**Background**

A consumer garden brand wants an all-wheel-drive robotic lawn mower for small, hilly gardens, where its present customers complain of spinning wheels and torn turf. It will be built under contract by a moulder and assembler of garden power tools, 100,000 a year. The mower must find its way without a buried wire.

**Goals**

- Climb a 45 per cent grass slope at 0.4 m/s or more, and cross a 40 mm step.
- Turn without scrubbing the lawn.
- Cut at least 160 mm wide. The owner sets the height by hand, from 25 to 50 mm or more, in steps of 10 mm or finer.
- Mow for one hour on a charge, at an average of 55 W.
- Let the owner change blades and battery from below with hand tools.
- Leave room for a later battery with twice the energy in the same body.

**Constraints**

- At most 600 x 430 x 320 mm and 13.5 kg, so that one person can carry and shelve it.
- IP66: it lives outdoors and is hosed down. Visible colours must last in the sun without paint.
- Safety to EN 50636-2-107. The blades stop within 2 s of a stop press or of lifting.
- It uses the brand's 21.6 V dock, which charges at 25.2 V and up to 2.5 A. The dock's tongue is centred 110 mm above the ground and is 50 mm wide, 20 mm high and 25 mm long. A sprung contact on each flank makes it 55 mm across when free.
- Factory cost at most 320 euros.
- The maker's plastics tools open straight or with plain slides; unscrewing and collapsing cores are ruled out. Line workers have powered screwdrivers and do no shimming or fitting.

**Design reasoning**

**What the slope and the step ask**

At the 13.5 kg limit the mower weighs 132 N. A 45 per cent slope (24.2 degrees) pulls back with 132 x 0.41 = 54 N. Grass drag, taken as a tenth of the load on the ground, adds 12 N, so the wheels must push with 66 N. For knocks I take a landing on one wheel at five times the weight, 660 N, and 100 N sideways, about what the tyres can push before they slip.

**1. Two large front wheels and one steered, driven rear wheel**

- *Two driven wheels and a castor* is cheapest. With two thirds of the weight in front and the centre of mass about 110 mm up (both estimates), only 46 per cent of the weight stays on the front wheels uphill. They would need a grip of 0.41 / 0.46 = 0.9. With every wheel driven by its share of the load it is 0.45.
- *Four fixed driven wheels* climb, but turn by scrubbing.
- *Three driven wheels, the rear one steered through 100 degrees each way*, climb and turn without scrub. The wheelbase is 300 mm.

The front wheels are 248 mm across. A 40 mm edge then meets the tyre 47 degrees up from its lowest point; on a 180 mm wheel it would be 56 degrees, and need more grip.

**2. Drives sized by thrust**

| Drive | Rated torque | Radius | Thrust |
|---|---|---|---|
| Each front gearmotor, 25 W, 72:1 | 4 N m | 124 mm | 32 N |
| Rear hub motor, 15 W | 0.8 N m | 43 mm | 19 N |

Together that is 83 N against 66 N. At 228 degrees a second the front wheels run at 0.49 m/s.

Each front shaft runs in a 6001 and a 6902 bearing, both seated in a die-cast housing bored in one pass, so nobody aligns anything. The shaft is weakest at the root of its 10 mm square, 9.5 mm inside the tyre's middle. Landing and side load together put (660 x 9.5 + 100 x 124) / 118 = 158 MPa there, below the 190 MPa that stainless 303 stands. The wheel nut's preload and the notch at that root are not in this sum and must be added before release.

The wheel is moulded PP-GF30, but a die-cast hub takes the shaft's 10 mm square. At 8 N m peak the square presses with about 22 MPa, under which plastic would creep. Six screws pass the torque on to the wheel.

**3. A rear wheel that steers, drives and feels a lift**

The motor sits inside the wheel, because a gearmotor beside it would swing with the fork. Turning the wheel on the spot takes most when facing uphill, about 60 N x 0.8 x 15.5 mm = 0.74 N m; the steering gearmotor gives 1.5 N m.

The 15 mm kingpin turns and slides in two bushes. When the mower is lifted, fork and wheel drop 5 mm, and a ring magnet leaves two Hall switches. This needs no extra moving part. The fork's stop lug still meets its stops when the wheel hangs.

**4. A light disc with swinging blades**

Five blades on a pivot circle of 63 mm radius reach 89.5 mm, a 179 mm cut. At 2,800 rpm a 2.5 g blade pulls with only about 16 N, so M4 shoulder screws in brass inserts hold it, and it swings back from a stone. The 45 W motor drives the disc directly.

**5. Height by hand, through a half-turn cam**

A motor for the height would be a sixth drive. The cost target rules it out, so the owner turns a dial.

A dial of 92 mm radius on the cutter's axis would leave too little width beside it for keys and stop button. It stands 68 mm to the right and 88 mm ahead, and turns a cam sleeve through a 37- and a 74-tooth gear. The sleeve has two helical ribs of half a turn each. They do not overlap in plan, so a straight-opening tool can form them; a full thread would need an unscrewing core.

With a 90 mm lead, 160 degrees of sleeve give 40 mm of travel, from 60 down to 20 mm. Each 5 mm step is 40 degrees of dial. The ramp is too steep to hold by itself, so a sprung ball drops into a notch at each step. The carriage weighs about 9.7 N, and a landing at five times that turns the dial back with 5 x 9.7 x 90 / 2π / 2 = 347 N mm. A spring of 1 mm wire presses the ball with 25 N against flanks of 34 degrees, 26 mm from the dial's axis, and holds 25 x 0.67 x 26 = 433 N mm before friction. With 0.7 mm wire it would hold less than a quarter of that.

**6. One sealed box under a rain cover**

Sealing the styled shell would mean a long, curved joint. Instead a PP-GF30 tub and lid form the sealed box, with a foam gasket squeezed from 4.5 to 3 mm. The shell only sheds rain. O-rings and lip seals close the drives, and a membrane vent evens out the pressure.

The cutter must slide, and a sliding seal would wear on grit. A rubber bellows closes that gap. Key board and light plug have their own gasketed room under the top panel.

The body panels, dial and wheel covers are ASA, which keeps its colour outdoors unpainted.

**7. Power, stopping and leads**

- The pack holds 21.6 V x 3 Ah = 65 Wh in six cells. Its case also takes twelve.
- Current limits of the five motor bridges add up to 12 A, on a 15 A pack.
- Two Hall channels watch both stop button and rear wheel. A press, a lost magnet or a broken wire trips a latch that brakes every motor without the controller.
- A bought camera-and-satellite module is to find the way without a buried wire, which must be tested. Its camera looks over the nose, and its antenna lies under the plastic top panel.
- The rear motor's lead runs through axle, fork leg and hollow kingpin, with slack for steering. The cutter's lead has one open turn that stretches with the travel.
- The dock's tongue enters a funnel. Two bronze leaves stand 52 mm apart, so the 50 mm tongue passes and its sprung contacts press on them.

**Making 100,000 a year**

- Plastics are injection moulded, with draft and plain slides.
- Housings, hubs, fork and carrier are A380 die castings, machined only at fits, grooves and threads. Fork and rear hub are passivated and stay bare.
- Wheel shafts, kingpin and rear axle are turned stainless 303; blades and bracket are stamped.
- Motors, bearings, seals, pack, navigation module and connectors are bought.
- Left and right wheels and drives share every part.

**Assembly and service**

1. Screw the front drives to the tub, then the finished rear module from below.
2. Fit bellows, guide, cup, cutter motor, shield and cam sleeve.
3. Add boards and leads, then skirt and nose, then the lid.
4. Plug in the panel and camera leads and lower the cover. The dial shaft is pointed and keyed, and the gears carry timing marks.
5. Fit wheels, disc and battery.

The owner reaches the battery through six hatch screws and each blade through one 3 mm hexagon screw.

**Check against the brief**

| Target | Verdict |
|---|---|
| 45 per cent at 0.4 m/s | To be tested: the motors give 83 N against 66 N at 0.49 m/s, but with the rear wheel at its rated 19 N the front tyres need a grip of 47 / 61 = 0.8 |
| 40 mm step | Missed at the rear: with the front wheels up, the weight lies about 97 mm and the edge 243 mm behind the front axle, so the rear wheel must lift 132 x 97 / 243 = 53 N. That needs 53 N x 43 mm = 2.3 N m, the peak is 1.5, so the hub motor must peak above 2.5; at its present losses that means about 6 x (2.5 / 0.8)² = 59 W of heat in the windings, so its winding, current limit and room beside the brake must be worked out; the tyres also need a grip of about √(53 / 79) = 0.8, to be tested. Missed also at cuts of 30 mm and less, where the disc's shield grounds; will the buyer take it from 35 mm up? |
| No scrubbing | To be tested |
| Cut of 160 mm | Met, 179 mm |
| 25 to 50 mm, by hand | Met, 20 to 60 mm in steps of 5 |
| One hour at 55 W | To be tested; the pack's 65 Wh leave 10 Wh in reserve, where 2.55 Ah cells with 55 Wh would leave none, but the drives' rated currents add up to 6 A, or 130 W |
| Blades and battery from below | Met: six cross-head screws free the hatch, one 3 mm hexagon screw each blade |
| Room for twice the energy | Met: twelve 18650 cells in two layers take about 112 x 65 x 37 mm of the 134 x 72 x 45 mm case |
| Size | Met, about 545 x 385 x 286 mm against 600 x 430 x 320 |
| 13.5 kg | Met as drawn, 12.05 kg; the wheel brakes, front lift sensor and stronger hub motor must fit into the other 1.45 kg |
| IP66, EN 50636-2-107 | To be tested |
| Colour without paint | To be tested: fork and rear hub are bare, passivated castings, since black paint would miss the brief, corrosion to be tested; panels are unpainted ASA and the tyres orange TPE and TPU, fading to be tested |
| Blades stop in 2 s | Estimated under 1 s, to be tested; a lift at the front alone shows only as tilt, which the controller acts on; since slopes tilt it too, a front lift sensor must also trip both latches, its place to be worked out |
| Dock | Met by its sizes: centred 110 mm up, with 52 mm between the leaves for the 50 mm tongue and its 55 mm contacts; charging is open, since the blocking diode's drop keeps the pack below 25.2 V, and the energy this costs must be worked out |
| 320 euros | Not costed; served by three wheels, the hand dial and shared parts, but the wheel brakes and front lift sensor add to it, so a full costing must come before release |
| Tools and labour | Met: no unscrewing or collapsing cores, no shimming |

Trade-offs, with any change they need:

- At the lowest cuts the disc grounds on a 40 mm step. With the edge under the disc's rear, the belly has sunk 30 mm toward it, and the blade screws clear the ground by only 17 mm. If the body pitches suddenly, the controller brakes the disc and halts the wheels until the disc stands still. Driving off a step, the screws can ground once the front axle is about 75 mm past the edge, 0.15 s at full speed, so whether it halts in time is to be tested.
- There is no friction brake. On a 45 per cent slope the stopped mower creeps at an estimated 4 cm/s. All three wheels must get spring-applied brakes, since the front pair alone would need a grip of 54 / 61 = 0.9 facing uphill; their hold is to be tested. They draw current whenever the mower drives, and 3 Ah cells leave only 65 - 55 = 10 Wh over the hour; the rear drum has just 10 mm free beside its windings. Draw and room must be checked first.
- Heading straight down such a slope, the rear wheel carries only about 15 per cent of the weight, so a bump may read as a lift. The latches wait 0.1 s for this; the delay must be tried on such bumps, and lengthened if it is too short.
- The height detent holds through a landing at five times the carriage's weight, at the price of a heavier dial, which takes over 0.5 N m to turn. Its hold on rough ground and the wear of its plastic notches are to be tested.

The wheel brakes, front lift sensor and stronger hub motor are not in the model that follows. I hold back its release until they are in, until they, the halt at steps, the detent, the 3 Ah cells, the navigation and the bare castings are tested, until the wheel shafts' full stress, the charging loss and the cost are worked out, and until the buyer has answered on the step.

design.py (build123d, millimetres) builds the pieces and their assembly, and ends with product, the parts list, where each made piece names the folder of its shop programs. Its other words: bodies: what moves as one, the first standing still; joins: how the copies of a body hold; joints: a tree, each at 0 in the pose drawn; holds_by: the pair that keeps a setting, or hand, or load; lifted: off the floor for this move; stops: copies that meet at the end of a range; couples: gears, screws, belts and cables; followers: pushed along until they touch; rolls: how it runs on the floor; springs: their two ends; cables: drawn only; order: each copy with the way it comes from, and how far; show: about six seconds of the product at work; along: threaded on before the wire is fixed; slings: cloth or cord fast to two bodies; yearly: how many are made in a year; spec: the ratings, loads, sizes and flows of such a product; drives: what moves each axis. Part 1 of 4:

FILE: design.py
"""All-wheel-drive robotic lawn mower. x to its right, y forward, z up; the origin is on the ground under the front axle."""
import math
from functools import cache

from build123d import *


# ---------------------------------------------------------------- main axes
AXLE_Z, WHEEL_R = 124, 124
KINGPIN_Y, REAR_R = -300, 43
DIAL_X, DIAL_Y = 68, -47
GEAR_MODULE, PINION_TEETH, SLEEVE_TEETH = 2, 37, 74
CUTTER_Y = DIAL_Y - math.sqrt((GEAR_MODULE * (PINION_TEETH + SLEEVE_TEETH) / 2) ** 2 - DIAL_X ** 2)
CUT_HIGH, CUT_LOW, CUT_STEP = 60, 20, 5

# ---------------------------------------------------------------- moulded fastenings
DRAFT = 1
BIG, SMALL = (3.9, 3.1, 4.4, 8), (2.9, 2.3, 3.3, 6)  # thread-forming screws: thread, pilot, clearance hole, boss

# ---------------------------------------------------------------- outer body
WALL, SEAM = 3, 0.6
FOOT_Z, HEM_Z, WAIST_Z, BELT_Z, DECK_Z = 48, 57, 152, 164, 230
FLARE, CREASE_BLEND = 3, 7
# Right half, nose to tail: belt (x, y), crease (x, y, z), deck (x, y), fullness of the flank, sag of the shoulder.
LINES = [
    ((0, 164), (0, 156, 196), (0, 90), 0.55, -3),
    ((58, 163), (52, 155, 196), (35, 89), 0.55, -3),
    ((114, 160), (101, 150, 200), (68, 85), 0.55, -2),
    ((161, 155), (140, 140, 209), (94, 76), 0.55, 0),
    ((184, 135), (160, 120, 226), (110, 62), 0.6, 2),
    ((187.5, 96), (166, 87, 250), (119, 43), 0.75, 4),
    ((188, 47), (168, 45, 270), (123, 19), 0.9, 5),
    ((188, 0), (168, 0, 277), (124, -11), 0.92, 5),
    ((188, -45), (169, -45, 272), (124, -46), 0.9, 5),
    ((188, -88), (168, -88, 257), (123, -85), 0.75, 4),
    ((186, -130), (163, -130, 242), (121, -126), 0.55, 1),
    ((179, -178), (155, -178, 231), (117, -170), 0.5, -1),
    ((167, -230), (145, -228, 223), (111, -215), 0.5, -2),
    ((151, -283), (133, -277, 218), (105, -256), 0.5, -2),
    ((136, -325), (121, -317, 216), (96, -288), 0.5, -2),
    ((111, -355), (99, -344, 215), (76, -308), 0.55, -2),
    ((65, -368), (57, -355, 215), (42, -317), 0.55, -2),
    ((0, -372), (0, -358, 215), (0, -319), 0.55, -2),
]
BONNET_SEAM = [(0, 153), (55, 150), (98, 141), (126, 122), (138, 94), (140, 58), (136, 18), (127, -22)]  # right half, in plan
FASCIA_Z, FASCIA_PROUD = 166, 0.6  # the line across the nose, from arch to arch
ARCH_R, ARCH_X, LIP_WIDTH, LIP_HEIGHT = 132, 172, 7, 1
SEAM_FRONT, SEAM_TAIL = (-130, 165), (-372, 177)  # y, z of the line between shell and skirt
STEP_FRONT, STEP_TAIL, RECESS = (-228, 137), (-372, 147), 3.5  # y, z of the upper edge of the skirt's sunk field
RECESS_FRONT = ((-158, 45), (-188, 133))
SKIRT_RIBS, RIB_WIDTH, RIB_LEAN = (-185, -206), 11, 9  # y of each rib's foot
BUMPER_Y, BUMPER_Z, BUMPER_PROUD = -240, 79, 0.7
BUMPER_RISE, BUMPER_NOTCH = (34, 71, 104), (31, 45, 65)  # half width at the top, at the foot, z
BUMPER_LINE = (31, 66, 76, 95.5)  # groove under the rise: half width at its top and at its foot, z of foot and top
BUMPER_SCREW, BUMPER_SEAT = (80, 67), -355  # x, z and y
HOOK_X, HOOK_Y, HOOK_T = (152, 157), (-285, -253.5, -246), 2.4  # the hooks at the strip's ends: x of their sides, y of root, throat and tip
HOOK_PLAY, HOOK_WALL = (0.2, 0.8), 2  # their sockets in the skirt: room round and ahead, and wall
NOSE_EDGE = ((136, 153), (167, 90), 13)  # x, z of the two corners of the dark nose, and their radius
CHIN = ((FOOT_Z, 5), (66, -3), (72, -3), (84, 0))  # z, inset
CHIN_RIB, CHIN_RIB_Z, CHIN_RIB_Y, NOSE_STAY = 2.2, 69, 140, (101, 112.7, 20)  # thickness, height and rear edge; x, rear y and width of the two stays
PORT_Z, PORT_MOUTH, PORT_BACK, PORT_Y = 110, (98, 38), (72, 30), 132
CONTACT_X, CONTACT_T, CONTACT_W = 18, 0.5, 10

# ---------------------------------------------------------------- top panel, console, dial and camera
# Upper edge of the panel, nose to tail: x, y, how far it lies under the plateau, and the sag of the panel's side.
PANEL_EDGE = [(0, 54, 4, -2), (30, 53, 4, -2), (58, 50, 4, -2), (82, 44, 3, -2), (99, 34, 2, -1), (108, 18, 1, 0),
              (111, -2, 1, 1), (112, -25, 1, 1), (112, -52, 1, 1), (111, -85, 1, 1), (109, -122, 1, 1), (106, -162, 1, 1),
              (101, -202, 1, 2), (96, -238, 1, 2), (89, -267, 1, 2), (71, -285, 1, 2), (39, -291, 1, 2), (0, -293, 1, 2)]
PLATEAU_Z, PLATEAU_RISE, PANEL_WALL = 250.5, 0.025, 2.6
PANEL_SCREWS = [(-75, 44), (-5, 50), (-104, -125), (104, -160), (-88, -255), (88, -255), (0, -296)]
DRAINS, DRAIN_D = [(-101, -150), (98, -185)], 8  # under the panel
GRILLE_SLOTS, GRILLE_PITCH, GRILLE_Y = 19, 5, 79
CONSOLE_X, CONSOLE_Y, CONSOLE, CONSOLE_Z = -70, -39, (68, 120), 255
KEYPAD_Y, KEYPAD, KEYPAD_T = -18, (58, 68), 1.5
KEYS, KEY_D = [(x, y) for x in (-13, 13) for y in (-22, -5)], 11
DIGITS_Y, DIGITS = 19, (42, 18)
KEY_BOARD_Z, PLUNGER_Z, MAT_SQUEEZE, KEY_BOARD_HOLES = 242, 5.25, 1.15, [(x, y) for x in (-26, 26) for y in (-29, 7)]
STOP_Y, STOP, STOP_TOP, STOP_TRAVEL = -77, (54, 32), 264, 4
STOP_FLOOR, STOP_POSTS, STOP_STEM, STOP_GUIDE = 241, (-15, 15), 12, (230.5, 256.5)  # the guide lets the button tilt 0.7 degrees
# Each Hall switch has its own magnet, which lies along y with its south pole to the switch. At rest it gives 10 mT upward through the chip, and the switch closes by 6.8 mT that way.
# The field is nil after 2 mm of the stroke and then reverses. A magnet that is lost or turned round reads as STOP.
MAGNET, MAGNETS, MAGNET_Z, HALL_SWITCHES = (6, 6), [(-14, 11.4), (14, 11.4)], 244.7, [(-14, -37.9), (14, -37.9)]
# The sealed room round the key board and under the light board's plug: centre, size, lower edge of its wall, top of its cover
ROOM_AT, ROOM, ROOM_Z, ROOM_COVER_Z, ROOM_FLOOR = (-46.3, -18.2), (110.6, 80.4), 236, 234, 222
ROOM_SCREWS, ROOM_GASKET, ROOM_SLOT = [(-109, -50), (-109, 8), (-80, 29.5), (-20, 29.5), (16.5, 8), (16.5, -48), (-30, -66)], (-1.5, 3.5, 3), (24, 8)
DIAL_R, DRUM_Z, RING_H, BEZEL_RIM, BEZEL_TOP, BEZEL_TOP_R, KNOB_R = 92, 255, 5, 269, 283, 53, 41
GRIP, GRIP_TOP, GRIP_ANGLE = (54, 9), 286, 75
BEZEL_SCREW_R, LIGHT_BOARD, LIGHT_SCREW_R, DIAL_DRAIN_R = 56, (63, 84), 69, 48
DETENT_R, DETENT_Z, DETENT_FLOOR, NOTCH = 26, 269, 250, 1.4
HEX_AF, HEX_KEY = 8, 3.3  # one corner of the dial shaft is flat, so that it fits one way only
POD_BASE, POD_TOP, POD_Z = (62, 96, 151), (42, 121, 147), (196, 246)  # width, rear y, front y
LENS_Z, WINDOW = 221, (38, 15)
POD_WELL_Z, POD_SCREWS, CAMERA_LEAD_Y = 204, [(-18, 115), (18, 115)], 127

# ---------------------------------------------------------------- chassis, all
TUB_PLAN = [(128, 114, 22), (128, -150, 120), (102, -338, 40)]  # corners of the right half: x, y, radius
RIM_Z, FLANGE_Z, LID_Z, LID_T, LID_GASKET_T = 190, 180, 193, 4, 4.5
LID_RIBS = [(95, 0), (8, 236), (-85, 236), (-160, 234), (-255, 208)]  # y and length of the cross ribs
pairs = lambda *points: [(way * x, y) for x, y in points for way in (-1, 1)]
LID_SCREWS = pairs((40, 123), (137, 80), (137, -10), (137, -100), (127, -225), (112, -315), (22, -347))
SHELL_SCREWS = pairs((78, 125), (139, -140), (121, -280))
SKIRT_SCREWS, NOSE_SCREWS = pairs((155, -172), (129, -254), (58, -350)), pairs((104, 132))
SKIRT_STAYS, SKIRT_STAY_T = [(177.5, -153), (157.5, -232)], 4.2  # fins that back the skirt's flanks: x and y of each tip
TUB_WALL, TUB_FLOOR, TUB_STEP_Y, TUB_HIGH_FLOOR = 4, 66, -35, 116
BAY_Y, BAY, BAY_TOP, PACK = 63, (134, 72), 111, (133.6, 71.6, 45)
HATCH, HATCH_Z, HATCH_SCREWS = (180, 98), 61, [*pairs((83, 38), (83, 88)), (0, BAY_Y - 44.5), (0, BAY_Y + 44.5)]
HATCH_GASKET, HATCH_GASKET_T, PACK_PADS = (2.4, 9.6), 3, pairs((55, BAY_Y))  # the gasket's inner and outer size, over the bay's
MAIN_BOARD, MAIN_BOARD_Y, MAIN_BOARD_Z, MAIN_BOARD_HOLES = (180, 82), 64, 126, pairs((54, -33), (18, -33), (54, 33))
MOTOR_SOCKETS = [(x, -33) for x in (-72, -36, 0, 36, 72)]  # hub, left wheel, cutter, right wheel, steering
PANEL_SOCKET, LEAD_NOTCH, BATTERY_SOCKET, CHARGE_SOCKET, VISION_SOCKET = (-74, 31), (-30, 29), (0, 29), (30, 29), (75, 31)
LIFT_SOCKET = (-81, 5)
PACK_PLUG, BAY_SOCKET_Z, BAY_SOCKET_PITCH = (LEAD_NOTCH[0], MAIN_BOARD_Y + LEAD_NOTCH[1]), 121, 24
KEY_SOCKETS, LIGHT_SOCKET = [(0, -2), (12, -16)], (-73, 0)  # to main board and light board
CHARGE_LEAD_Z, CAMERA_LEAD_Z, GROMMET_HOLE, WIRE_PITCH = 150, 169, 12, 3  # the holes pass the plugs of their leads
PANEL_RECEPTACLE, RECEPTACLE_HOLE = (-86, -122), 12.3  # M12 connectors, IEC 61076-2-010
LID_GROMMETS, VENT, VENT_HOLE = [(-28, 96), (-20, -12)], (-85, -180), 10  # sounder, antenna
CUTTER_LEAD_Z, LEAD_POST_R, LEAD_POST_ANGLE = 187, 86, 135  # a slotted post holds the cutter's lead in the gap of the lid's hoops
TRUNK_X, TRUNK_Z, TRUNK_CLIPS = 82, 140, (-200, -110)  # where the rear module's leads run along the tub
VISION_Y, VISION_Z, VISION_LEAD_Z, VISION_SCREWS = 45, 184, 176, pairs((40, 20), (40, 70))
ANTENNA_Y, ANTENNA_Z, ANTENNA_SCREWS = -205, 206, pairs((42, -205))
SOUNDER_Y, SOUNDER_SCREWS = 52, pairs((24, 52))

# ---------------------------------------------------------------- front wheels; z runs outward along the axle from the centre line
TYRE_IN, TYRE_OUT, TYRE_R, RIM_R, COVER_R = 152, 188, 116, 112, 97
LUGS, LUG_ROWS, SPOKES, SPOKE_TOP = 24, (161, 179), 6, 177
STAR, STAR_DEPTH = ((86, 85.5), (86, 66.5), (55, 60)), 7  # radius and angle of one arm's corners
CAP_R, CAP_TOP, CAP_HOLE_R, COVER_SCREW_R = 28, 192.5, 22, 89.5
SEAT_X, SEAT, SEAT_PITCH, SEAT_BORE = 138, 72, 56, 56  # square flange of the bearing housing
MOTOR_X, MOTOR_PCD, HOUSING_END = 119, 46, 159
WHEEL_BEARINGS, WHEEL_JOURNALS, CLIP_X = (126, 145), (12, 15), 152  # bearings 6001 and 6902
SQUARE_AF, HUB_X, HUB_END, WHEEL_HUB, WHEEL_HUB_SCREW_R = 10, 160.5, 174, (20, 43, 3), 16  # the hub's pilot, flange and flange thickness
TYRE_KEY_R, TYRE_KEY = 103, (5, 7)  # the tyre is moulded through a ring of holes in the rim, which widen inward
SHAFT_SOCKET_AF, SHAFT_START, SHAFT_END = 7, 123, 186
K5, M7, G6 = 0.003, -0.004, -0.005  # middle of each bearing fit, on the radius

# ---------------------------------------------------------------- rear wheel and steering
STEER_RANGE = 100
STOP_LUG_R, STOP_LUG = 22.5, (7, 6, 8.5)  # on the fork; it meets two ribs under the carrier
REAR_WIDTH, REAR_BASE_R, HUB_R, HUB_BORE_R, HUB_SCREW_R, BLOCK_ROWS = 62, 40, 37, 31, 34, 8
HUB_SPLIT, HUB_BEARING, HUB_END_X, HUB_SPIGOT, STATOR_HALF, FLATS_AF = -27, 30, 41.3, 5.5, 15, 10  # bearings 6901
LEG_IN, LEG_OUT, LEG_FOOT, LEG_TOP, CROWN_Z, CROWN_HEM = 42, 54, 12, 18, 107, 89
KEEPER_X, KEEPER_SCREW_Z, KEEPER_T = 48.5, 53, 4
LEG_COVER_SCREWS = [(-11, 96), (11, 96)]
CROWN_COVER, CROWN_SCREWS = (78, 29.4, 1.6), [(-33.5, -11.4), (33.5, 11.4)]  # between the hub motor's lead and the tread
KINGPIN_D, KINGPIN_FOOT, KINGPIN_COLLAR, KINGPIN_TOP = 15, 96, 108, 156
LOWER_BUSH, UPPER_BUSH, KINGPIN_SEAL_Z, TOWER_TOP = (17, 9, 23), (21, 8), 117.2, 128.5  # outside, length and flange
KINGPIN_WINDOW, KINGPIN_WINDOW_Z, KINGPIN_SOCKET = (5, 8), 140, (8, 11)  # way out for the lead; flats and depth of the hexagon
# Lifted, the rear wheel drops by its own weight. Its ring magnet, north pole down, sinks past two Hall switches: their 45 mT are gone after 3.5 mm, and then reverse
WHEEL_DROP, LIFT_MAGNET, LIFT_MAGNET_Z, LIFT_SWITCHES = 5, (24, 14, 3), 147, [(-15.4, -2), (-15.4, 2)]
LIFT_BOARD_Z, LIFT_BOARD_HOLES, LIFT_BOARD_SOCKET = 148.5, [(-39, 0), (-61, 0)], (-50, 0)
CARRIER, CARRIER_PITCH, CARRIER_HOLE, BRACKET_Z = 96, 78, 64, 156.5
BRACKET_POSTS, STEER_PCD = [(-22.5, -10.5), (0, -25), (22.5, -10.5)], 28

# ---------------------------------------------------------------- cutter, drawn at its highest
CUP_R, CUP_FLOOR, CUP_TOP, ARM = 34, 86.5, 181, (10, 13)
GUIDE_Z, GUIDE_FOOT, GUIDE_R, GUIDE_SCREW_R, GUIDE_SCREWS = 123, 96, 37.4, 58, 6
BELLOWS_HOLE_R, BELLOWS_FOLDS, BELLOWS_LEGS, BELLOWS_WALL, SHIELD_STEP = 49.2, (36.5, 49.7), 9, 1, 1.6
SLEEVE_R, RIB_R, RIB_T, LEAD, GEAR_Z, GEAR_WIDTH = 43, 38, 3.6, 90, 170, 8
CUTTER_PCD, DISC_PCD, DISC_HUB_Z, DISC_R, DISC_Z, SHIELD_R = 38, 30, 68, 75, 61.2, 96
BLADES, BLADE, BLADE_PIVOT_R, BLADE_REACH, SHOULDER_D = 5, (35, 18, 0.6), 63, 26.5, 5.5
DIAL_SHAFT, DIAL_POINT, DIAL_SEAL_Z = (190, 273), (2, 5), 197.5  # the point's radius and length


# ---------------------------------------------------------------- sculpted surfaces
def ring(half):
    """A closed, symmetric curve through the points of its right half, from nose to tail."""
    sides = []
    for way in (1, -1):
        points = [Vector(way * p.X, p.Y, p.Z) for p in half]
        ends = [Vector(points[1].X, 0, 0), Vector(-points[-2].X, 0, 0)]
        sides.append(Edge.make_spline(points, ends, parameters=list(range(len(points))), scale=False))
    return Wire(sides)


def along(half):
    """The direction of a half ring at each of its points."""
    return [Vector(1, 0, 0), *((b - a).normalized() for a, b in zip(half, half[2:])), Vector(-1, 0, 0)]


def inset(half, by):
    """A half ring, moved level toward its inside."""
    return [p + Vector(t.Y, -t.X, 0).normalized() * by for p, t in zip(half, along(half))]


def level(points, z):
    return [Vector(x, y, z) for x, y, *_ in points]


def blend(start, corner, end, wall, count):
    """Half rings on the parabolas from start past corner to end, a wall's thickness under the surface."""
    rings = []
    for t in (k / (count - 1) for k in range(count)):
        points = [a * (1 - t) ** 2 + b * 2 * t * (1 - t) + c * t * t for a, b, c in zip(start, corner, end)]
        rise = [(b - a) * (1 - t) + (c - b) * t for a, b, c in zip(start, corner, end)]
        rings.append([p + u.cross(v).normalized() * wall for p, u, v in zip(points, along(points), rise)])
    return rings


def skin(*bands):
    """A solid lofted through bands of half rings. The bands follow on one another; the first and the last ring are flat."""
    bands = [[ring(half) for half in band] for band in bands]
    faces = [f for band in bands for f in Shell.make_loft(band).faces()]
    solid = Solid(Shell([*faces, Face(bands[0][0]), Face(bands[-1][-1])]))
    return solid.fix() if solid.volume > 0 else Solid(solid.wrapped.Reversed())


def hood(foot, flank, crease, shoulder, deck, reach, wall):
    """The three bands of a cover: its flank, its rounded crease and its shoulder."""
    before = [c + (f - c).normalized() * min(reach, 0.6 * (f - c).length) for c, f in zip(crease, flank)]
    after = [c + (s - c).normalized() * min(reach, 0.6 * (s - c).length) for c, s in zip(crease, shoulder)]
    bands = [blend(foot, flank, before, wall, 5), blend(before, crease, after, wall, 3), blend(after, shoulder, deck, wall, 5)]
    bands[0][0] = inset(foot, wall)
    bands[1][0], bands[1][-1] = bands[0][-1], bands[2][0]
    bands[2][-1] = [d - Vector(0, 0, wall) for d in deck]
    return bands


BELT, DECK = level([row[0] for row in LINES], BELT_Z), level([row[2] for row in LINES], DECK_Z)
CREASE = [Vector(row[1]) for row in LINES]


def girdle(z, by):
    """The body's plan at height z, flaring toward its foot, moved in by so much."""
    return level(inset(BELT, by - FLARE * (BELT_Z - z) / (BELT_Z - FOOT_Z)), z)


@cache
def body(wall):
    """The upper shell's outer shape, or what lies a wall's thickness inside it."""
    flank = [Vector(b.X + (c.X - b.X) * 0.1, b.Y + (c.Y - b.Y) * 0.1, b.Z + (c.Z - b.Z) * row[3]) for b, c, row in zip(BELT, CREASE, LINES)]
    shoulder = [(c + d) / 2 - Vector(0, 0, row[4]) for c, d, row in zip(CREASE, DECK, LINES)]
    return skin([girdle(FOOT_Z - wall, wall), inset(BELT, wall)], *hood(BELT, flank, CREASE, shoulder, DECK, CREASE_BLEND, wall))


@cache
def panel_body(wall):
    plateau = lambda y: PLATEAU_Z - PLATEAU_RISE * y
    foot, edge = inset(DECK, SEAM), [Vector(x, y, plateau(y) - drop) for x, y, drop, _ in PANEL_EDGE]
    side = [(f + e) / 2 - Vector(0, 0, row[3]) for f, e, row in zip(foot, edge, PANEL_EDGE)]
    top = [Vector(p.X, p.Y, plateau(p.Y)) for p in inset(edge, 18)]
    crown = [Vector((e.X + t.X) / 2, (e.Y + t.Y) / 2, t.Z - 0.2) for e, t in zip(edge, top)]
    bands = hood(foot, side, edge, crown, top, 5, wall)
    bands[0][0] = level(bands[0][0] if not wall else blend(foot, side, edge, wall, 2)[0], DECK_Z - wall * 0.8)
    return skin(*bands)


def stacked(*rings):
    """A solid with straight sides between half rings."""
    return skin(*zip(rings, rings[1:]))


# ---------------------------------------------------------------- sketches and features
def outline(points, plane=Plane.XY):
    """A face through corners (x, y) or (x, y, radius), facing along the plane's normal."""
    area = sum(a[0] * b[1] - b[0] * a[1] for a, b in zip(points, [*points[1:], points[0]]))
    face = Face(Wire.make_polygon([p[:2] for p in (points if area > 0 else points[::-1])]))
    for x, y, *radius in points:
        if radius and radius[0]:
            face = face.fillet_2d(radius[0], [face.vertices().sort_by_distance((x, y, 0))[0]])
    return plane * face


def plate(width, length, radius, at=(0, 0, 0), plane=Plane.XY):
    """A rounded rectangle about a point of the plane."""
    corners = [(at[0] + i * width / 2, at[1] + j * length / 2, radius) for i, j in ((-1, -1), (1, -1), (1, 1), (-1, 1))]
    return outline(corners, plane.offset(at[2]))


def section(*points):
    """A half section (r, z), to be turned about Z."""
    return outline(list(points), Plane.XZ)


def both(half):
    """The corners of a symmetric outline, from those of its right half."""
    return [*half, *((-x, *rest) for x, *rest in half[::-1] if x)]


def around(radius, count, start=0.0):
    return [(radius * math.cos(a := math.radians(start + 360 * k / count)), radius * math.sin(a)) for k in range(count)]


def cone(d, start, end, at=(0, 0), draft=0.5, plane=Plane.XY):
    """A round post or hole, d across at start, that narrows by its draft toward end."""
    place = Plane(plane.from_local_coords((*at, start)), plane.x_dir, plane.z_dir * math.copysign(1, end - start))
    height = abs(end - start)
    return Solid.make_cone(d / 2, d / 2 - height * math.tan(math.radians(draft)), height, place) if draft else Solid.make_cylinder(d / 2, height, place)


def prism(face, height, draft=DRAFT):
    """A face drawn along its normal (against it, if height is negative), narrowing by its draft."""
    return Solid.extrude_taper(face, face.normal_at() * height, draft) if draft else Solid.extrude(face, face.normal_at() * height)


def block(x, y, z):
    return Solid.make_box(x[1] - x[0], y[1] - y[0], z[1] - z[0], Plane((x[0], y[0], z[0])))


def lofted(*faces):
    return Solid.make_loft([f.outer_wire() for f in faces], ruled=True)


def posts(screw, points, tip, root, plane=Plane.XY):
    """Screw bosses, from their tips to their roots."""
    return [cone(screw[3], tip, root, p, -0.6, plane) for p in points]


def pilots(screw, points, mouth, floor, plane=Plane.XY):
    """Holes for thread-forming screws; deep ones have draft."""
    deep = abs(floor - mouth) > 12
    return [cone(screw[1] + 0.15 * deep, mouth, floor, p, 0.6 * deep, plane) for p in points]


def holes(screw, points, start, end, plane=Plane.XY):
    return [cone(screw[2], start, end, p, 0, plane) for p in points]


def cut(*tools):
    add([t for tool in tools for t in (tool if isinstance(tool, list) else [tool])], mode=Mode.SUBTRACT)


def grow(*tools):
    add([t for tool in tools for t in (tool if isinstance(tool, list) else [tool])])


def sides(solid):
    return [solid, solid.mirror(Plane.YZ)]


def height_on(front, tail, y):
    return front[1] + (tail[1] - front[1]) * (y - front[0]) / (tail[0] - front[0])


def reach(solid, start, way):
    """Where a line from start first meets a solid's surface."""
    return min((p for p, _ in solid.find_intersection_points(Axis(start, way)) if (p - Vector(start)).dot(Vector(way)) > 0), key=lambda p: (p - Vector(start)).length)


FRONT = Plane((0, 0, 0), (1, 0, 0), (0, -1, 0))  # x, z; its normal points to the tail


# ================================================================ outer body
def arch(radius, start=ARCH_X):
    """The right wheel's opening: a half circle over two legs."""
    spread = math.radians(1.5)  # draft of the legs
    y, z = radius * math.cos(spread), AXLE_Z + radius * math.sin(spread)
    foot = y + z * math.tan(spread)
    at = lambda v, w: (start, v, w)
    rim = Wire([Edge.make_three_point_arc(at(y, z), at(0, AXLE_Z + radius), at(-y, z)), *Wire.make_polygon([at(-y, z), at(-foot, 0), at(foot, 0), at(y, z)], close=False).edges()])
    return Solid.extrude(Face(rim), (50, 0, 0))


def under_seam(lift):
    """All that lies behind the wheels and under the line between shell and skirt."""
    top = [(y, height_on(SEAM_FRONT, SEAM_TAIL, y) + lift) for y in (-100, -400)]
    return prism(outline([*top, (-400, 0), (-100, 0)], Plane.YZ.offset(-220)), 440, 0)


def nose_field(gap):
    """The dark nose's outline, seen from the front."""
    (x0, z0), (x1, z1), radius = NOSE_EDGE
    half = lambda g: [(210, 20), (210, z1 + g), (x1 + g, z1 + g, radius - g), (x0 + g, z0 + g, radius + g)]
    return lofted(outline(both(half(gap + 1)), FRONT.offset(-100)), outline(both(half(gap - 0.6)), FRONT.offset(-190)))


@cache
def lipped_body(wall):
    """The shell's outside, with the lip round each wheel arch and the fascia under the line across its nose."""
    fascia = body(wall - FASCIA_PROUD) & block((-200, 200), (100, 200), (HEM_Z, FASCIA_Z - wall))
    return body(wall).fuse(fascia).fuse(*sides(body(wall - LIP_HEIGHT) & arch(ARCH_R + LIP_WIDTH - wall, ARCH_X + 1)))


def bonnet_seam(width=0.8, depth=0.7):
    """The groove that runs from the top panel round the camera and back."""
    path = Edge.make_spline([(x, y, 0) for x, y in both(BONNET_SEAM[::-1])])

    def across(t):
        place = Plane(reach(body(0), path @ t + Vector(0, 0, 300), (0, 0, -1)), Vector(0, 0, 1).cross(path % t), path % t)
        return outline(both([(width / 2, -depth), (width / 2 + 0.8, 3)]), place).outer_wire()

    return Solid.make_loft([across(k / 48) for k in range(49)])


def pod_well(wall):
    return prism(plate(44 + 2 * wall, 30 + 2 * wall, 4 + wall, (0, 125, POD_WELL_Z - wall)), 35, -2)


@cache
def upper_shell_moulding():
    lid_top = LID_Z + LID_T
    with BuildPart() as shell:
        add(lipped_body(0))
        cut(body(WALL))
        cut(sides(arch(ARCH_R)), under_seam(SEAM / 2), nose_field(SEAM))
        # Bosses, the camera's well and the opening under the panel
        grow([post & body(WALL / 2) for post in posts(BIG, SHELL_SCREWS, lid_top, 260)], pod_well(2.5) & body(WALL / 2))
        deck = outline(both([(50, 36, 15), (103, 10, 20), (103, -100, 30), (92, -125, 30), (78, -245, 20), (55, -282, 20)]), Plane.XY.offset(DECK_Z - 8))
        cut(prism(deck, 12, -3), cone(2 * DIAL_R + 2, DECK_Z - 8, 290, (DIAL_X, DIAL_Y), -1), pod_well(0))
        cut(*[pilots(BIG, [p], lid_top, reach(body(WALL), (*p, lid_top), (0, 0, 1)).Z - 1) for p in SHELL_SCREWS],
            holes(BIG, PANEL_SCREWS, DECK_Z - 5, DECK_Z + 1), holes(SMALL, POD_SCREWS, POD_WELL_Z - 5, POD_WELL_Z + 1),
            prism(plate(24, 18, 4, (0, CAMERA_LEAD_Y, POD_WELL_Z - 5)), 6, 0))  # passes the camera's plug
        cut(prism(plate(90, 106, 9, (-69.5, -17, DECK_Z - 8)), 12, -3), bonnet_seam())  # room for the console's cover
    return shell.part


def make_upper_shell():
    with BuildPart() as shell:
        add(upper_shell_moulding())
        cut([cone(DRAIN_D, DECK_Z - 5, DECK_Z + 1, p, 0) for p in DRAINS])
    return shell.part


@cache
def skirt_body(wall):
    return stacked(girdle(FOOT_Z - wall, wall), level(inset(BELT, wall + 1.2), WAIST_Z), level(inset(BELT, wall), 182 + wall))


@cache
def field_body(wall):
    """The skirt's sunk field, with the bevel that ends it at the top."""
    on_step = lambda by, lift: [Vector(p.X, p.Y, height_on(STEP_FRONT, STEP_TAIL, p.Y) + lift + 0.4 * wall) for p in inset(BELT, by + wall)]
    return stacked(girdle(FOOT_Z - 6, RECESS + wall), on_step(RECESS + 1, 0), on_step(-3, RECESS + 4))


@cache
def sunk_skirt(wall):
    """The skirt's outside, or what lies a wall's thickness inside it."""
    (y0, z0), (y1, z1) = RECESS_FRONT
    side = Plane((0, 0, 0), (0, 1, 0), (1, 0, 0))
    shift = 0.4 * wall

    lean = Plane((181 - wall, y0, 0), (0.22, 1, 0), (1, -0.22, 0))
    front = lambda by: outline([(by + shift, z0), (y1 - y0 + by + shift, z1 + by / 2 + shift, 24 + by + shift), (-110, z1 + 16 + by / 2 + shift), (-110, 175), (80, 175), (80, z0)], lean.offset(by))
    step = [(y, height_on(STEP_FRONT, STEP_TAIL, y) + RECESS + 3.5 + shift) for y in (-150, -400)]
    room = prism(outline([*step, (-400, z0 + 1), (-150, z0 + 1)], side.offset(-220)), 440, 0)
    return skirt_body(wall).cut(room.cut(field_body(wall)).cut(*sides(lofted(front(-12), front(12)))))


SKIRT_SHELF = Plane((0, -172, 160), (1, 0, 0), (0, -0.014, 1))  # undersides of the tabs, sloping for draft
NOSE_SHELF = Plane((0, 132, 148.5), (1, 0, 0), (0, 0.018, 1))


def tab(point, shelf, way):
    """A tab from a screw's place out to the wall."""
    place = shelf * Pos(point[0], point[1] - shelf.origin.Y, 0) * Rot(0, 0, math.degrees(math.atan2(way[1], way[0])))
    return prism(place * outline([(-8, -10, 6), (70, -20), (70, 20), (-8, 10, 6)]), 3, 2)


def make_rear_skirt():
    with BuildPart() as skirt:
        add(sunk_skirt(0))
        cut(sunk_skirt(WALL))
        ribs = [outline([(y, HEM_Z - 3), (y - RIB_WIDTH, HEM_Z - 3), (y - RIB_WIDTH - RIB_LEAN, BUMPER_Z, 1.5), (y - RIB_LEAN, BUMPER_Z, 1.5)], Plane.YZ.offset(160)) for y in SKIRT_RIBS]
        layer = field_body(-1.8).cut(field_body(1))
        grow([rib for face in ribs for rib in sides(layer & prism(face, 30, 1))])
        lip = skirt_body(-LIP_HEIGHT).cut(skirt_body(1)) & arch(ARCH_R + LIP_WIDTH)
        grow(sides(lip.solids().sort_by(Axis.Y)[0]))
        hem = outline([(-100, HEM_Z + 1.5), (-400, HEM_Z - 1.5), (-400, 200), (-100, 200)], Plane.YZ.offset(-220))
        add(under_seam(-SEAM / 2) & prism(hem, 440, 0), mode=Mode.INTERSECT)
        cut(sides(arch(ARCH_R)), bumper_notch(1))
        # Tabs and bosses
        ways = [(math.copysign(1, x), 0) if abs(x) > 100 else (0, -1) for x, _ in SKIRT_SCREWS]
        grow([tab(p, SKIRT_SHELF, way) & skirt_body(WALL / 2) for p, way in zip(SKIRT_SCREWS, ways)], posts(BIG, SKIRT_SCREWS, FLANGE_Z, SKIRT_SHELF.origin.Z + 0.2))
        grow([cone(12, -BUMPER_SEAT - 2.5, 380, p, -1, FRONT) & field_body(1.5) for p in pairs(BUMPER_SCREW)])
        grow(sides(bumper_hook(*(play + HOOK_WALL for play in HOOK_PLAY)) & field_body(1.5)))
        cut(pilots(BIG, SKIRT_SCREWS, FLANGE_Z, SKIRT_SHELF.origin.Z + 2.5), [cone(7, -BUMPER_SEAT, 385, p, -1, FRONT) for p in pairs(BUMPER_SCREW)],
            holes(SMALL, pairs(BUMPER_SCREW), -BUMPER_SEAT - 4, -BUMPER_SEAT + 1, FRONT), sides(bumper_hook(*HOOK_PLAY)))
    return skirt.part


def bumper_hook(more, ahead):
    """The hook that holds an end of the strip, or its socket in the skirt: it slides in from behind."""
    (inner, outer), (root, throat, tip) = (HOOK_X[0] - more, HOOK_X[1] + more), (y + ahead for y in HOOK_Y)
    plan = [(inner - 0.5, root), (inner, tip, 1 + more), (outer, tip, 1 + more), (outer + 0.1, throat), (outer + 8, throat), (outer + 8, root)]
    web = prism(plate(40, HOOK_T + 2 * more, 0, (outer, BUMPER_SCREW[1], -tip), FRONT), tip - root, -0.5)
    return web & prism(outline(plan, Plane.XY.offset(HEM_Z)), 20, 0)


def bumper_notch(more):
    top, foot, z = BUMPER_NOTCH
    notch = both([(foot + 14 + more, HEM_Z - 9), (top + more, z + more, 3)])
    return prism(outline(notch, FRONT.offset(355)), 35, -1.2)


@cache
def bumper_body(by):
    """The strip's outside: a band with a bevelled top edge that climbs over the rear wheel."""
    top, foot, z = BUMPER_RISE
    side = ring(BELT).edges().sort_by(Axis.X)[-1]
    marks = [(side.position_at(t), side.tangent_at(t)) for t in (k / 600 for k in range(601))]

    def across(mark, height, way=1):
        p, u = mark
        inward = Vector(u.Y, -u.X, 0) * math.copysign(1, -u.X - u.Y)
        corners = [(HEM_Z - 6, 8), (HEM_Z - 6, by - BUMPER_PROUD), (height - 4 - by, by - BUMPER_PROUD), (height - by, RECESS - 0.2), (height + 1 - by, 8)]  # a land ends the bevel
        points = [Vector(p.X, p.Y, h) + inward * (d - FLARE * (BELT_Z - h) / (BELT_Z - FOOT_Z)) for h, d in corners]
        return Wire.make_polygon([(way * q.X, q.Y, q.Z) for q in points])

    flank = [m for m in marks if m[0].Y < BUMPER_Y + 20 and m[0].X > foot]
    flank.sort(key=lambda m: m[0].Y, reverse=True)
    ramp = sorted((m for m in marks if m[0].Y < BUMPER_Y and top < m[0].X <= flank[-1][0].X), key=lambda m: -m[0].X)
    tail = min(marks, key=lambda m: m[0].Y)
    spaced = lambda run, count: [run[round(k * (len(run) - 1) / (count - 1))] for k in range(count)]
    runs = [[across(ramp[-1], z), across(tail, z), across(ramp[-1], z, -1)]]
    for way in (1, -1):
        runs += [[across(m, BUMPER_Z, way) for m in spaced(flank, 12)], [across(m, h, way) for m, h in zip(spaced(ramp, 3), (BUMPER_Z, (BUMPER_Z + z) / 2, z))]]
    solid = Solid(Shell([*(f for run in runs for f in Shell.make_loft(run).faces()), Face(runs[1][0]), Face(runs[3][0])]))
    return solid.fix() if solid.volume > 0 else Solid(solid.wrapped.Reversed())


def bumper_ends():
    """All between the strip's two leaning ends, over its hem."""
    return prism(outline([(BUMPER_Y + 3, HEM_Z), (BUMPER_Y - RIB_LEAN * 2 + 3, 110), (-400, 110), (-400, HEM_Z - 1.5)], Plane.YZ.offset(-220)), 440, 0)


def bumper_line():
    """The groove that follows the strip's rise."""
    top, foot, low, high = BUMPER_LINE
    band = both([(foot + 0.7, low), (top + 0.2, high + 0.5, 3)]) + both([(foot - 0.7, low), (top - 0.2, high - 0.5, 2)])[::-1]
    return prism(outline(band, FRONT.offset(360)), 25, 0).cut(bumper_body(0.5))


def make_rear_bumper():
    with BuildPart() as strip:
        add(bumper_body(0))
        cut(field_body(-0.15))
        add(bumper_ends(), mode=Mode.INTERSECT)
        cut(bumper_notch(0), bumper_line())
        grow([post & field_body(-2) for post in posts(SMALL, pairs(BUMPER_SCREW), -BUMPER_SEAT, 380, FRONT)], sides(bumper_hook(0, 0) & field_body(-2)))
        cut(pilots(SMALL, pairs(BUMPER_SCREW), -BUMPER_SEAT, -BUMPER_SEAT + 9, FRONT))
    return strip.part


@cache
def nose_body(wall):
    return stacked(*(girdle(z, by + wall) for z, by in CHIN), inset(BELT, wall))


def port(wall):
    """The charging port: a funnel for the dock's tongue."""
    frame = lambda size, y, radius: plate(size[0] + 2 * wall, size[1] + 2 * wall, radius + wall, (0, PORT_Z, -y), FRONT)
    mouth = (PORT_MOUTH[0] + 10, PORT_MOUTH[1] + 10)
    return lofted(frame(PORT_BACK, PORT_Y - wall, 3), frame((PORT_MOUTH[0] - 8, PORT_MOUTH[1] - 6), 160 - wall / 3, 4), frame(mouth, 169, 9))


def chin_ribs():
    """A beam behind the chin, from wing to wing, and two cross-shaped stays that pass a knock on to the tub's floor."""
    (x, y, width), root = NOSE_STAY, LINES[0][0][1] + 3
    blade = lambda across, high, at: prism(plate(across, high, 0, (*at, -root), FRONT), root - y, 0.5)
    plan = both([(x - width / 2 - 2, CHIN_RIB_Y), (x - width / 2, y), (x + width / 2, y), (TYRE_IN, CHIN_RIB_Y), (200, CHIN_RIB_Y), (200, root)])
    beam = blade(400, CHIN_RIB, (0, CHIN_RIB_Z)) & prism(outline(plan, Plane.XY.offset(HEM_Z)), 30, 0)
    return [rib & nose_body(WALL / 2) for rib in (beam, *sides(blade(CHIN_RIB, width, (x, CHIN_RIB_Z + width / 2 - 6))))]


def make_nose():
    contacts = [(way * CONTACT_X, PORT_Z) for way in (-1, 1)]
    with BuildPart() as nose:
        add(nose_body(0))
        cut(nose_body(WALL))
        add(nose_field(0) & prism(plate(420, 130, 1, (0, HEM_Z + 64.5, -100), FRONT), -90), mode=Mode.INTERSECT)
        cut(sides(arch(ARCH_R, ARCH_X - 10)))
        grow(port(2.6) & nose_body(WALL / 2), chin_ribs())  # ribs
        grow([tab(p, NOSE_SHELF, (0, 1)) & nose_body(WALL / 2) for p in NOSE_SCREWS], posts(BIG, NOSE_SCREWS, FLANGE_Z, NOSE_SHELF.origin.Z + 1))
        cut(port(0), pilots(BIG, NOSE_SCREWS, FLANGE_Z, NOSE_SHELF.origin.Z + 3), holes(SMALL, contacts, -PORT_Y - 1, -PORT_Y + 5, FRONT),
            [prism(plate(3, CONTACT_W + 1, 0.5, (way * (CONTACT_X - 8), PORT_Z, -PORT_Y - 1), FRONT), 6, 0) for way in (-1, 1)])  # contact tails
    return nose.part


def pod_body(wall):
    frame = lambda size, z, radius: plate(size[0] - 2 * wall, size[2] - size[1] - 2 * wall, radius - wall, (0, (size[1] + size[2]) / 2, z))
    return lofted(frame(POD_BASE, POD_Z[0] - wall, 6), frame(POD_TOP, POD_Z[1] - wall, 4))


def make_camera_pod():
    face_y = (POD_BASE[2] + POD_TOP[2]) / 2
    with BuildPart() as pod:
        add(pod_body(0))
        chamfer(pod.faces().sort_by(Axis.Z)[-1].edges(), 1.5)
        visor = outline([(face_y - 4, POD_Z[1] - 1), (face_y + 2, POD_Z[1] - 4), (face_y + 2, POD_Z[1] - 6.5), (face_y - 4, POD_Z[1] - 7.5)], Plane.YZ.offset(-19))
        grow(prism(visor, 38, 0))
        cut(pod_body(2.2), body(-0.2))
        grow([post & pod_body(1) for post in posts(SMALL, POD_SCREWS, POD_WELL_Z + 2, POD_Z[1])])
        cut(pilots(SMALL, POD_SCREWS, POD_WELL_Z + 2, POD_WELL_Z + 19),
            prism(plate(WINDOW[0] + 0.4, WINDOW[1] + 0.4, 2.2, (0, LENS_Z, -face_y + 1), FRONT), -4, -25),
            prism(plate(WINDOW[0] - 5, WINDOW[1] - 4, 2, (0, LENS_Z, -face_y), FRONT), 5, 0),
            prism(plate(37, 1.6, 0.5, (0, POD_Z[1] - 11.5, -face_y + 1.7), FRONT), -4, -5))  # drip groove
    return pod.part


def make_camera_window():
    with BuildPart() as window:
        extrude(plate(*WINDOW, 2), 1)
    return window.part


# ================================================================ top panel, console and dial
def console_body(wall):
    top = lambda z, more: plate(CONSOLE[0] + more - 2 * wall, CONSOLE[1] + more - 2 * wall, 8 + more / 2 - wall, (CONSOLE_X, CONSOLE_Y, z))
    return lofted(top(CONSOLE_Z - 8 - wall, 8), top(CONSOLE_Z - wall, 0))


def drum_body(wall):
    return cone(2 * (DIAL_R - 0.5 - wall), DECK_Z - wall, DRUM_Z - wall, (DIAL_X, DIAL_Y), 1.5)


def stop_well(wall):
    return prism(plate(STOP[0] + 1 + 2 * wall, STOP[1] + 1 + 2 * wall, 4.5 + wall, (CONSOLE_X, STOP_Y, STOP_FLOOR - wall)), CONSOLE_Z - STOP_FLOOR + (-1 if wall else 1) + wall * 0.5, -1)


on_dial = lambda points: [(DIAL_X + x, DIAL_Y + y) for x, y in points]
on_keypad = lambda points: [(CONSOLE_X + x, KEYPAD_Y + y) for x, y in points]
BEZEL_SCREWS, LIGHT_SCREWS = around(BEZEL_SCREW_R, 4, 45), around(LIGHT_SCREW_R, 3)
STOP_SCREWS = [(CONSOLE_X + x, STOP_Y) for x in STOP_POSTS]
ROOM_GROMMET = on_keypad(KEY_SOCKETS)[0]


def round_room(more, z):
    """The sealed room's outline, larger by so much on each side."""
    return plate(ROOM[0] + 2 * more, ROOM[1] + 2 * more, max(3 + more, 1.5), (*ROOM_AT, z))


def make_top_panel():
    dial, detent, under = (DIAL_X, DIAL_Y), (DIAL_X + DETENT_R, DIAL_Y), DRUM_Z - PANEL_WALL
    with BuildPart() as panel:
        add(panel_body(0))
        grow(console_body(0), drum_body(0))
        cut(cone(2 * WHEEL_R + 6, TYRE_IN - 3, TYRE_OUT, (0, AXLE_Z), 0, Plane.YZ))  # clears the right wheel
        # The sealed room's wall, bosses, the button's well and the detent's tube
        wall = prism(round_room(2, ROOM_Z), 20, -0.5).cut(prism(round_room(0, ROOM_Z), 20, 0.5))
        cut([hollow.cut(wall, *posts(SMALL, ROOM_SCREWS, ROOM_COVER_Z, DRUM_Z)) for hollow in (panel_body(PANEL_WALL), console_body(PANEL_WALL + 0.4), drum_body(PANEL_WALL))])
        grow([post & panel_body(PANEL_WALL / 2) for post in posts(BIG, PANEL_SCREWS, DECK_Z, 270)], stop_well(2.2),
             posts(SMALL, on_keypad(KEY_BOARD_HOLES), KEY_BOARD_Z, CONSOLE_Z - 2), posts(SMALL, on_dial(LIGHT_SCREWS), DRUM_Z - 10.5, under + 1),
             cone(22, under + 1, DETENT_Z - 1.5, dial), cone(10.5, DETENT_Z - 3, DETENT_FLOOR - 2, detent, 0.6), cone(10.5, under + 1, DETENT_Z - 1.5, detent))
        slots = [prism(plate(2, 11, 0.9, ((k - GRILLE_SLOTS // 2) * GRILLE_PITCH, GRILLE_Y - 0.001 * ((k - GRILLE_SLOTS // 2) * GRILLE_PITCH) ** 2, DECK_Z - 1)), 20, 0) for k in range(GRILLE_SLOTS)]
        cut(slots, stop_well(0), [cone(6.4, STOP_FLOOR - 3, STOP_FLOOR + 1, p, 0) for p in STOP_SCREWS],
            *[pilots(BIG, [p], DECK_Z, reach(panel_body(PANEL_WALL), (*p, DECK_Z), (0, 0, 1)).Z - 1) for p in PANEL_SCREWS])
        cut(prism(plate(KEYPAD[0] + 0.4, KEYPAD[1] + 0.4, 4.2, (CONSOLE_X, KEYPAD_Y, CONSOLE_Z - KEYPAD_T)), 3, 0),
            prism(plate(*DIGITS, 2, (CONSOLE_X, KEYPAD_Y + DIGITS_Y, CONSOLE_Z - 5)), 5, 0), [cone(KEY_D + 0.6, CONSOLE_Z - 5, CONSOLE_Z, p, 0) for p in on_keypad(KEYS)],
            pilots(SMALL, on_keypad(KEY_BOARD_HOLES), KEY_BOARD_Z, KEY_BOARD_Z + 9.5), pilots(SMALL, on_dial(LIGHT_SCREWS), DRUM_Z, DRUM_Z - 8.6),
            holes(SMALL, on_dial(BEZEL_SCREWS), under - 1, DRUM_Z + 1), cone(14.8, DETENT_Z, under - 1, dial, 0.5), cone(6.7, DETENT_Z, DETENT_FLOOR, detent, 0.6),
            prism(plate(14, 17, 2, (DIAL_X + LIGHT_SOCKET[0], DIAL_Y, under - 1)), 5, 0))  # plug of the light board
        # The button's guide, and the slots by which the magnets pass and rain and silt leave its well
        button, (foot, top) = (CONSOLE_X, STOP_Y), STOP_GUIDE
        grow(cone(STOP_STEM + 5, STOP_FLOOR - 1, top, button), cone(STOP_STEM + 4.8, STOP_FLOOR - 1, foot, button, 1))
        slots = [*((x, y - 0.2, 11, 10) for x, y in MAGNETS), *((x, y, 16, 5.6) for x, y in pairs((13, -13.3))), *((x, y, 5.4, 16) for x, y in pairs((24.3, 0)))]
        cut(cone(STOP_STEM + 0.3, foot, top, button, -0.5), [prism(plate(width, length, 1, (CONSOLE_X + x, STOP_Y + y, STOP_FLOOR - 2.6)), 3, 0) for x, y, width, length in slots],
            *[pilots(SMALL, [p], ROOM_COVER_Z, under - 1 if math.dist(p, dial) < DIAL_R else ROOM_COVER_Z + 11.8) for p in ROOM_SCREWS])
        cut([cone(5, under - 1, DRUM_Z + 1, p, 0) for p in on_dial(around(DIAL_DRAIN_R, 3, 90))], cone(2.5, DETENT_FLOOR - 3, DETENT_FLOOR + 1, detent, 0))  # drains
    return panel.part


def make_console_cover():
    # Closes the sealed room from below; its slot passes the plug of the panel lead
    t = 2.4
    with BuildPart() as cover:
        grow(prism(round_room(ROOM_GASKET[1] + 1.3, ROOM_COVER_Z), -t, 0), [cone(9, ROOM_COVER_Z, ROOM_COVER_Z - t, p, 0) for p in ROOM_SCREWS],
             prism(round_room(t - 3, ROOM_COVER_Z - 1), ROOM_FLOOR - t - ROOM_COVER_Z + 1, 2))
        grow(prism(round_room(ROOM_GASKET[0] - 0.2, ROOM_COVER_Z), 1.5, 0).cut(prism(round_room(-3, ROOM_COVER_Z), 1.5, 0)))  # locates the gasket
        cut(prism(round_room(-3, ROOM_COVER_Z), ROOM_FLOOR - ROOM_COVER_Z, 2), holes(SMALL, ROOM_SCREWS, ROOM_COVER_Z - 3, ROOM_COVER_Z + 1),
            prism(plate(*ROOM_SLOT, 2, (*ROOM_GROMMET, ROOM_FLOOR - 3)), 4, 0))
    return cover.part


def make_console_gasket():
    inner, outer, thickness = ROOM_GASKET
    with BuildPart() as gasket:
        extrude(round_room(outer, 0), thickness)  # the room's wall squeezes it by a third
        extrude(round_room(inner, 0), thickness, mode=Mode.SUBTRACT)
    return gasket.part


def make_keypad_window():
    with BuildPart() as window:
        extrude(plate(*KEYPAD, 4), KEYPAD_T)
        cut([cone(KEY_D + 0.6, 0, KEYPAD_T, p, 0) for p in KEYS])
    return window.part

def make_key_mat():
    """Its wall is squeezed by a tenth between key board and panel, which seals the holes of the keys."""
    sheet, top = CONSOLE_Z - PANEL_WALL - 0.4 - KEY_BOARD_Z, CONSOLE_Z + 1.2 - KEY_BOARD_Z
    with BuildPart() as mat:
        grow(prism(plate(45, 38, 4, (0, -13.5, -MAT_SQUEEZE)), sheet + MAT_SQUEEZE))
        cut(prism(plate(40.2, 33.2, 1.6, (0, -13.5, -MAT_SQUEEZE)), sheet + MAT_SQUEEZE - 1))
        grow([cone(KEY_D, sheet, top, p, 3) for p in KEYS], [cone(5, sheet - 1, PLUNGER_Z, p, 3) for p in KEYS])
    return mat.part


def make_stop_button():
    skirt_z = STOP_FLOOR + STOP_TRAVEL
    with BuildPart() as button:
        grow(prism(plate(*STOP, 4, (0, 0, skirt_z)), STOP_TOP - skirt_z))
        chamfer(button.faces().sort_by(Axis.Z)[-1].edges(), 2.5)
        cut(prism(plate(STOP[0] - 4.6, STOP[1] - 4.6, 2, (0, 0, skirt_z)), STOP_TOP - skirt_z - 3))
        ends = [(x, 0) for x in STOP_POSTS]
        # Posts for the springs, the stem that runs in the panel's guide, and the magnets' pockets
        inside, stem_z, r = prism(plate(STOP[0] - 2, STOP[1] - 2, 3, (0, 0, skirt_z)), STOP_TOP - skirt_z), STOP_GUIDE[0] - 1, MAGNET[0] / 2 + 0.05
        grow([cone(5.6, STOP_FLOOR - 2.2, STOP_TOP - 2, p, -0.6) for p in ends], cone(STOP_STEM, stem_z, STOP_TOP - 2, draft=-0.5))
        for x, y in MAGNETS:
            seat = plate(2 * r + 3, 2 * r + 2.7, 1, (x, y, skirt_z))
            grow(prism(seat, STOP_TOP - 2.9 - skirt_z, -0.5) & inside, prism(seat, MAGNET_Z - r - skirt_z))
            cut(cone(2 * r, -y - r, -y + r, (x, MAGNET_Z), 0, FRONT), prism(plate(2 * r, 2 * r, 0, (x, y, MAGNET_Z)), STOP_FLOOR - MAGNET_Z, -DRAFT), prism(plate(4.6, 4.6, 0.5, (x, y, MAGNET_Z)), STOP_TOP - 3 - MAGNET_Z))
        cut([cone(SMALL[1] + 0.1, STOP_FLOOR - 2.2, STOP_FLOOR + 8, p) for p in ends], cone(STOP_STEM - 3.6, stem_z, STOP_TOP - 3))
    return button.part


def make_light_ring():
    """A hood over the light board; both its feet are bedded in sealant on the top panel."""
    inner, roof = LIGHT_BOARD[0] - 3, RING_H + 2
    with BuildPart() as light:
        revolve(section((DIAL_R - 0.5, 0), (DIAL_R - 0.7, RING_H), (DIAL_R - 3.6, RING_H), (DIAL_R - 3.7, roof), (inner + 0.2, roof), (inner, 0),
                        (inner + 2.3, 0), (inner + 2.4, RING_H - 0.3), (DIAL_R - 6, RING_H - 0.3), (DIAL_R - 3.6, RING_H - 2.4), (DIAL_R - 3.5, 0)), Axis.Z)
    return light.part


def bezel_section(wall):
    return section((0, DRUM_Z + RING_H), (DIAL_R - wall, DRUM_Z + RING_H), (DIAL_R - 0.3 - wall, BEZEL_RIM - wall * 0.7), (BEZEL_TOP_R - wall * 0.2, BEZEL_TOP - wall), (0, BEZEL_TOP - wall))


def make_dial_bezel():
    steps = (CUT_HIGH - CUT_LOW) // CUT_STEP
    with BuildPart() as bezel:
        revolve(bezel_section(0), Axis.Z)
        revolve(bezel_section(2.6), Axis.Z, mode=Mode.SUBTRACT)
        grow([post & Solid.revolve(bezel_section(1), 360, Axis.Z) for post in posts(SMALL, BEZEL_SCREWS, DRUM_Z + RING_H, BEZEL_TOP)],
             [cone(SMALL[3], DRUM_Z + RING_H, DRUM_Z, p) for p in BEZEL_SCREWS])
        cut(cone(2 * KNOB_R + 0.6, BEZEL_TOP - 4, BEZEL_TOP + 1, draft=0), pilots(SMALL, BEZEL_SCREWS, DRUM_Z, BEZEL_TOP - 5),
            [Rot(0, 0, GRIP_ANGLE - 40 * k) * block((KNOB_R + 2.5, KNOB_R + 9), (-0.6, 0.6), (BEZEL_TOP - 0.4, BEZEL_TOP + 1)) for k in range(steps + 1)])  # a tick for each height
    return bezel.part


def hexagon(flats, z):
    return outline(around(flats / math.sqrt(3), 6), Plane.XY.offset(z))


def keyed_hexagon(play):
    """The corners of the dial shaft's section, with so much play on each side."""
    flats, key = HEX_AF + 2 * play, HEX_KEY + play
    half = flats - math.sqrt(3) * key
    return [(key, half), *around(flats / math.sqrt(3), 6)[1:], (key, -half)]


def dial_socket(mouth, depth):
    """The keyed socket for the dial shaft, with a funnel at its mouth."""
    return [prism(outline(keyed_hexagon(0.2), Plane.XY.offset(mouth)), depth, 0.5), cone(12, mouth, mouth + math.copysign(4, depth), draft=35)]


def make_height_knob():
    steps, rim, dish = (CUT_HIGH - CUT_LOW) // CUT_STEP, BEZEL_TOP - 2.7, BEZEL_TOP - 7
    with BuildPart() as knob:
        revolve(section((0, dish), (KNOB_R - 12, dish, 20), (KNOB_R - 2, BEZEL_TOP - 0.3), (KNOB_R - 0.1, BEZEL_TOP - 0.3), (KNOB_R, rim), (KNOB_R + 4, rim), (KNOB_R + 4, rim - 2.2),
                        (KNOB_R - 3, rim - 2.2), (KNOB_R - 11, dish - 2.5), (0, dish - 2.5)), Axis.Z)
        revolve(section((DETENT_R - 1.8, dish - 2), (DETENT_R - 1.6, DETENT_Z), (DETENT_R + 1.6, DETENT_Z), (DETENT_R + 1.8, dish - 2)), Axis.Z)
        turn = Rot(0, 0, GRIP_ANGLE)
        grow(turn * prism(plate(GRIP[0] + 1, GRIP[1] + 1, 2, (0, 0, dish - 1)), GRIP_TOP - dish + 1, 3), cone(14.2, dish - 2, DRUM_Z - 3))
        # A notch for each height, and the socket for the shaft
        notch = prism(outline([(0, DETENT_Z + NOTCH), (-3.6, DETENT_Z - 1), (3.6, DETENT_Z - 1)], Plane.YZ.offset(DETENT_R - 3)), 6, 0)
        cut([Rot(0, 0, 40 * k) * notch for k in range(steps + 1)], dial_socket(DRUM_Z - 3, dish - DRUM_Z + 0.5),
            [turn * prism(plate(length, 4, 1, (x, 0, dish - 3)), GRIP_TOP - dish, 2) for x, length in ((-15.5, 15), (0, 6), (15.5, 15))])
    return knob.part


# ================================================================ chassis, under the outer body
def tub_plan(out, z):
    """The outline of the tub's rim, moved outward by so much."""
    face = outline(both(TUB_PLAN))
    return Pos(0, 0, z) * (Face(face.outer_wire().offset_2d(out)) if out else face)


def tub_band(inner, outer, root, tip, draft=DRAFT):
    """A wall that follows the rim and thins from root to tip."""
    up = lambda out: tub_plan(out, root) if tub_plan(out, root).normal_at().Z > 0 else -tub_plan(out, root)
    return prism(up(outer), tip - root, draft).cut(prism(up(inner), tip - root, -draft))


def tub_body(wall):
    top = tub_plan(-wall, RIM_Z)
    hull = prism(top, (TUB_FLOOR + wall - RIM_Z) * top.normal_at().Z)
    step = outline([(TUB_STEP_Y + 1 + wall, 60), (TUB_STEP_Y + wall, TUB_HIGH_FLOOR + wall, 2 + wall), (-400, TUB_HIGH_FLOOR + wall), (-400, 60)], Plane.YZ.offset(-150))
    return hull.cut(prism(step, 300, 0))


def ear(point, radius, z, height, draft=DRAFT):
    """A lug from the rim out to a screw."""
    near = tub_plan(0.5, 0).outer_wire().closest_points(Vertex(*point, 0))[0]
    way = Vector(*point) - near
    lug = outline([(-way.length, -radius - 5), (radius, -radius, radius * 0.8), (radius, radius, radius * 0.8), (-way.length, radius + 5)], Plane((*point, z), way, (0, 0, 1)))
    return prism(lug, height, draft)


RIGHT_AXLE = Plane((0, 0, AXLE_Z), (0, 1, 0), (1, 0, 0))
LEFT_AXLE = Plane((0, 0, AXLE_Z), (0, -1, 0), (-1, 0, 0))
corners = lambda pitch: pairs((pitch / 2, pitch / 2), (pitch / 2, -pitch / 2))
SEAT_SCREWS = corners(SEAT_PITCH)
CARRIER_SCREWS = [(x, KINGPIN_Y + y * 0.7) for x, y in corners(CARRIER_PITCH)]
GUIDE_HOLES = around(GUIDE_SCREW_R, GUIDE_SCREWS, 30)
on_cutter = lambda points: [(x, CUTTER_Y + y) for x, y in points]
on_kingpin = lambda points: [(x, KINGPIN_Y + y) for x, y in points]
on_lead_way = lambda radius: on_cutter(around(radius, 1, LEAD_POST_ANGLE))[0]
on_main_board = lambda points: [(x, MAIN_BOARD_Y + y) for x, y in points]
CONTACT_SCREWS = pairs((CONTACT_X, PORT_Z))
BAY_SOCKET_SCREWS = [(PACK_PLUG[0] + way * BAY_SOCKET_PITCH / 2, PACK_PLUG[1]) for way in (-1, 1)]


def motor_seat():
    """The pad for the right wheel's bearing housing: a collar, and four bosses tied to it by ribs."""
    root = TUB_PLAN[0][0] - 3
    ribs = turned(prism(plate(8, 2.6, 0.5, (SEAT_BORE / 2 + 6, 0, SEAT_X)), root - SEAT_X, -1), 4, 45)
    return [cone(SEAT_BORE + 8.4, SEAT_X, root, (0, 0), -1, RIGHT_AXLE), *posts(BIG, SEAT_SCREWS, SEAT_X, root, RIGHT_AXLE), *(RIGHT_AXLE * rib for rib in ribs)]
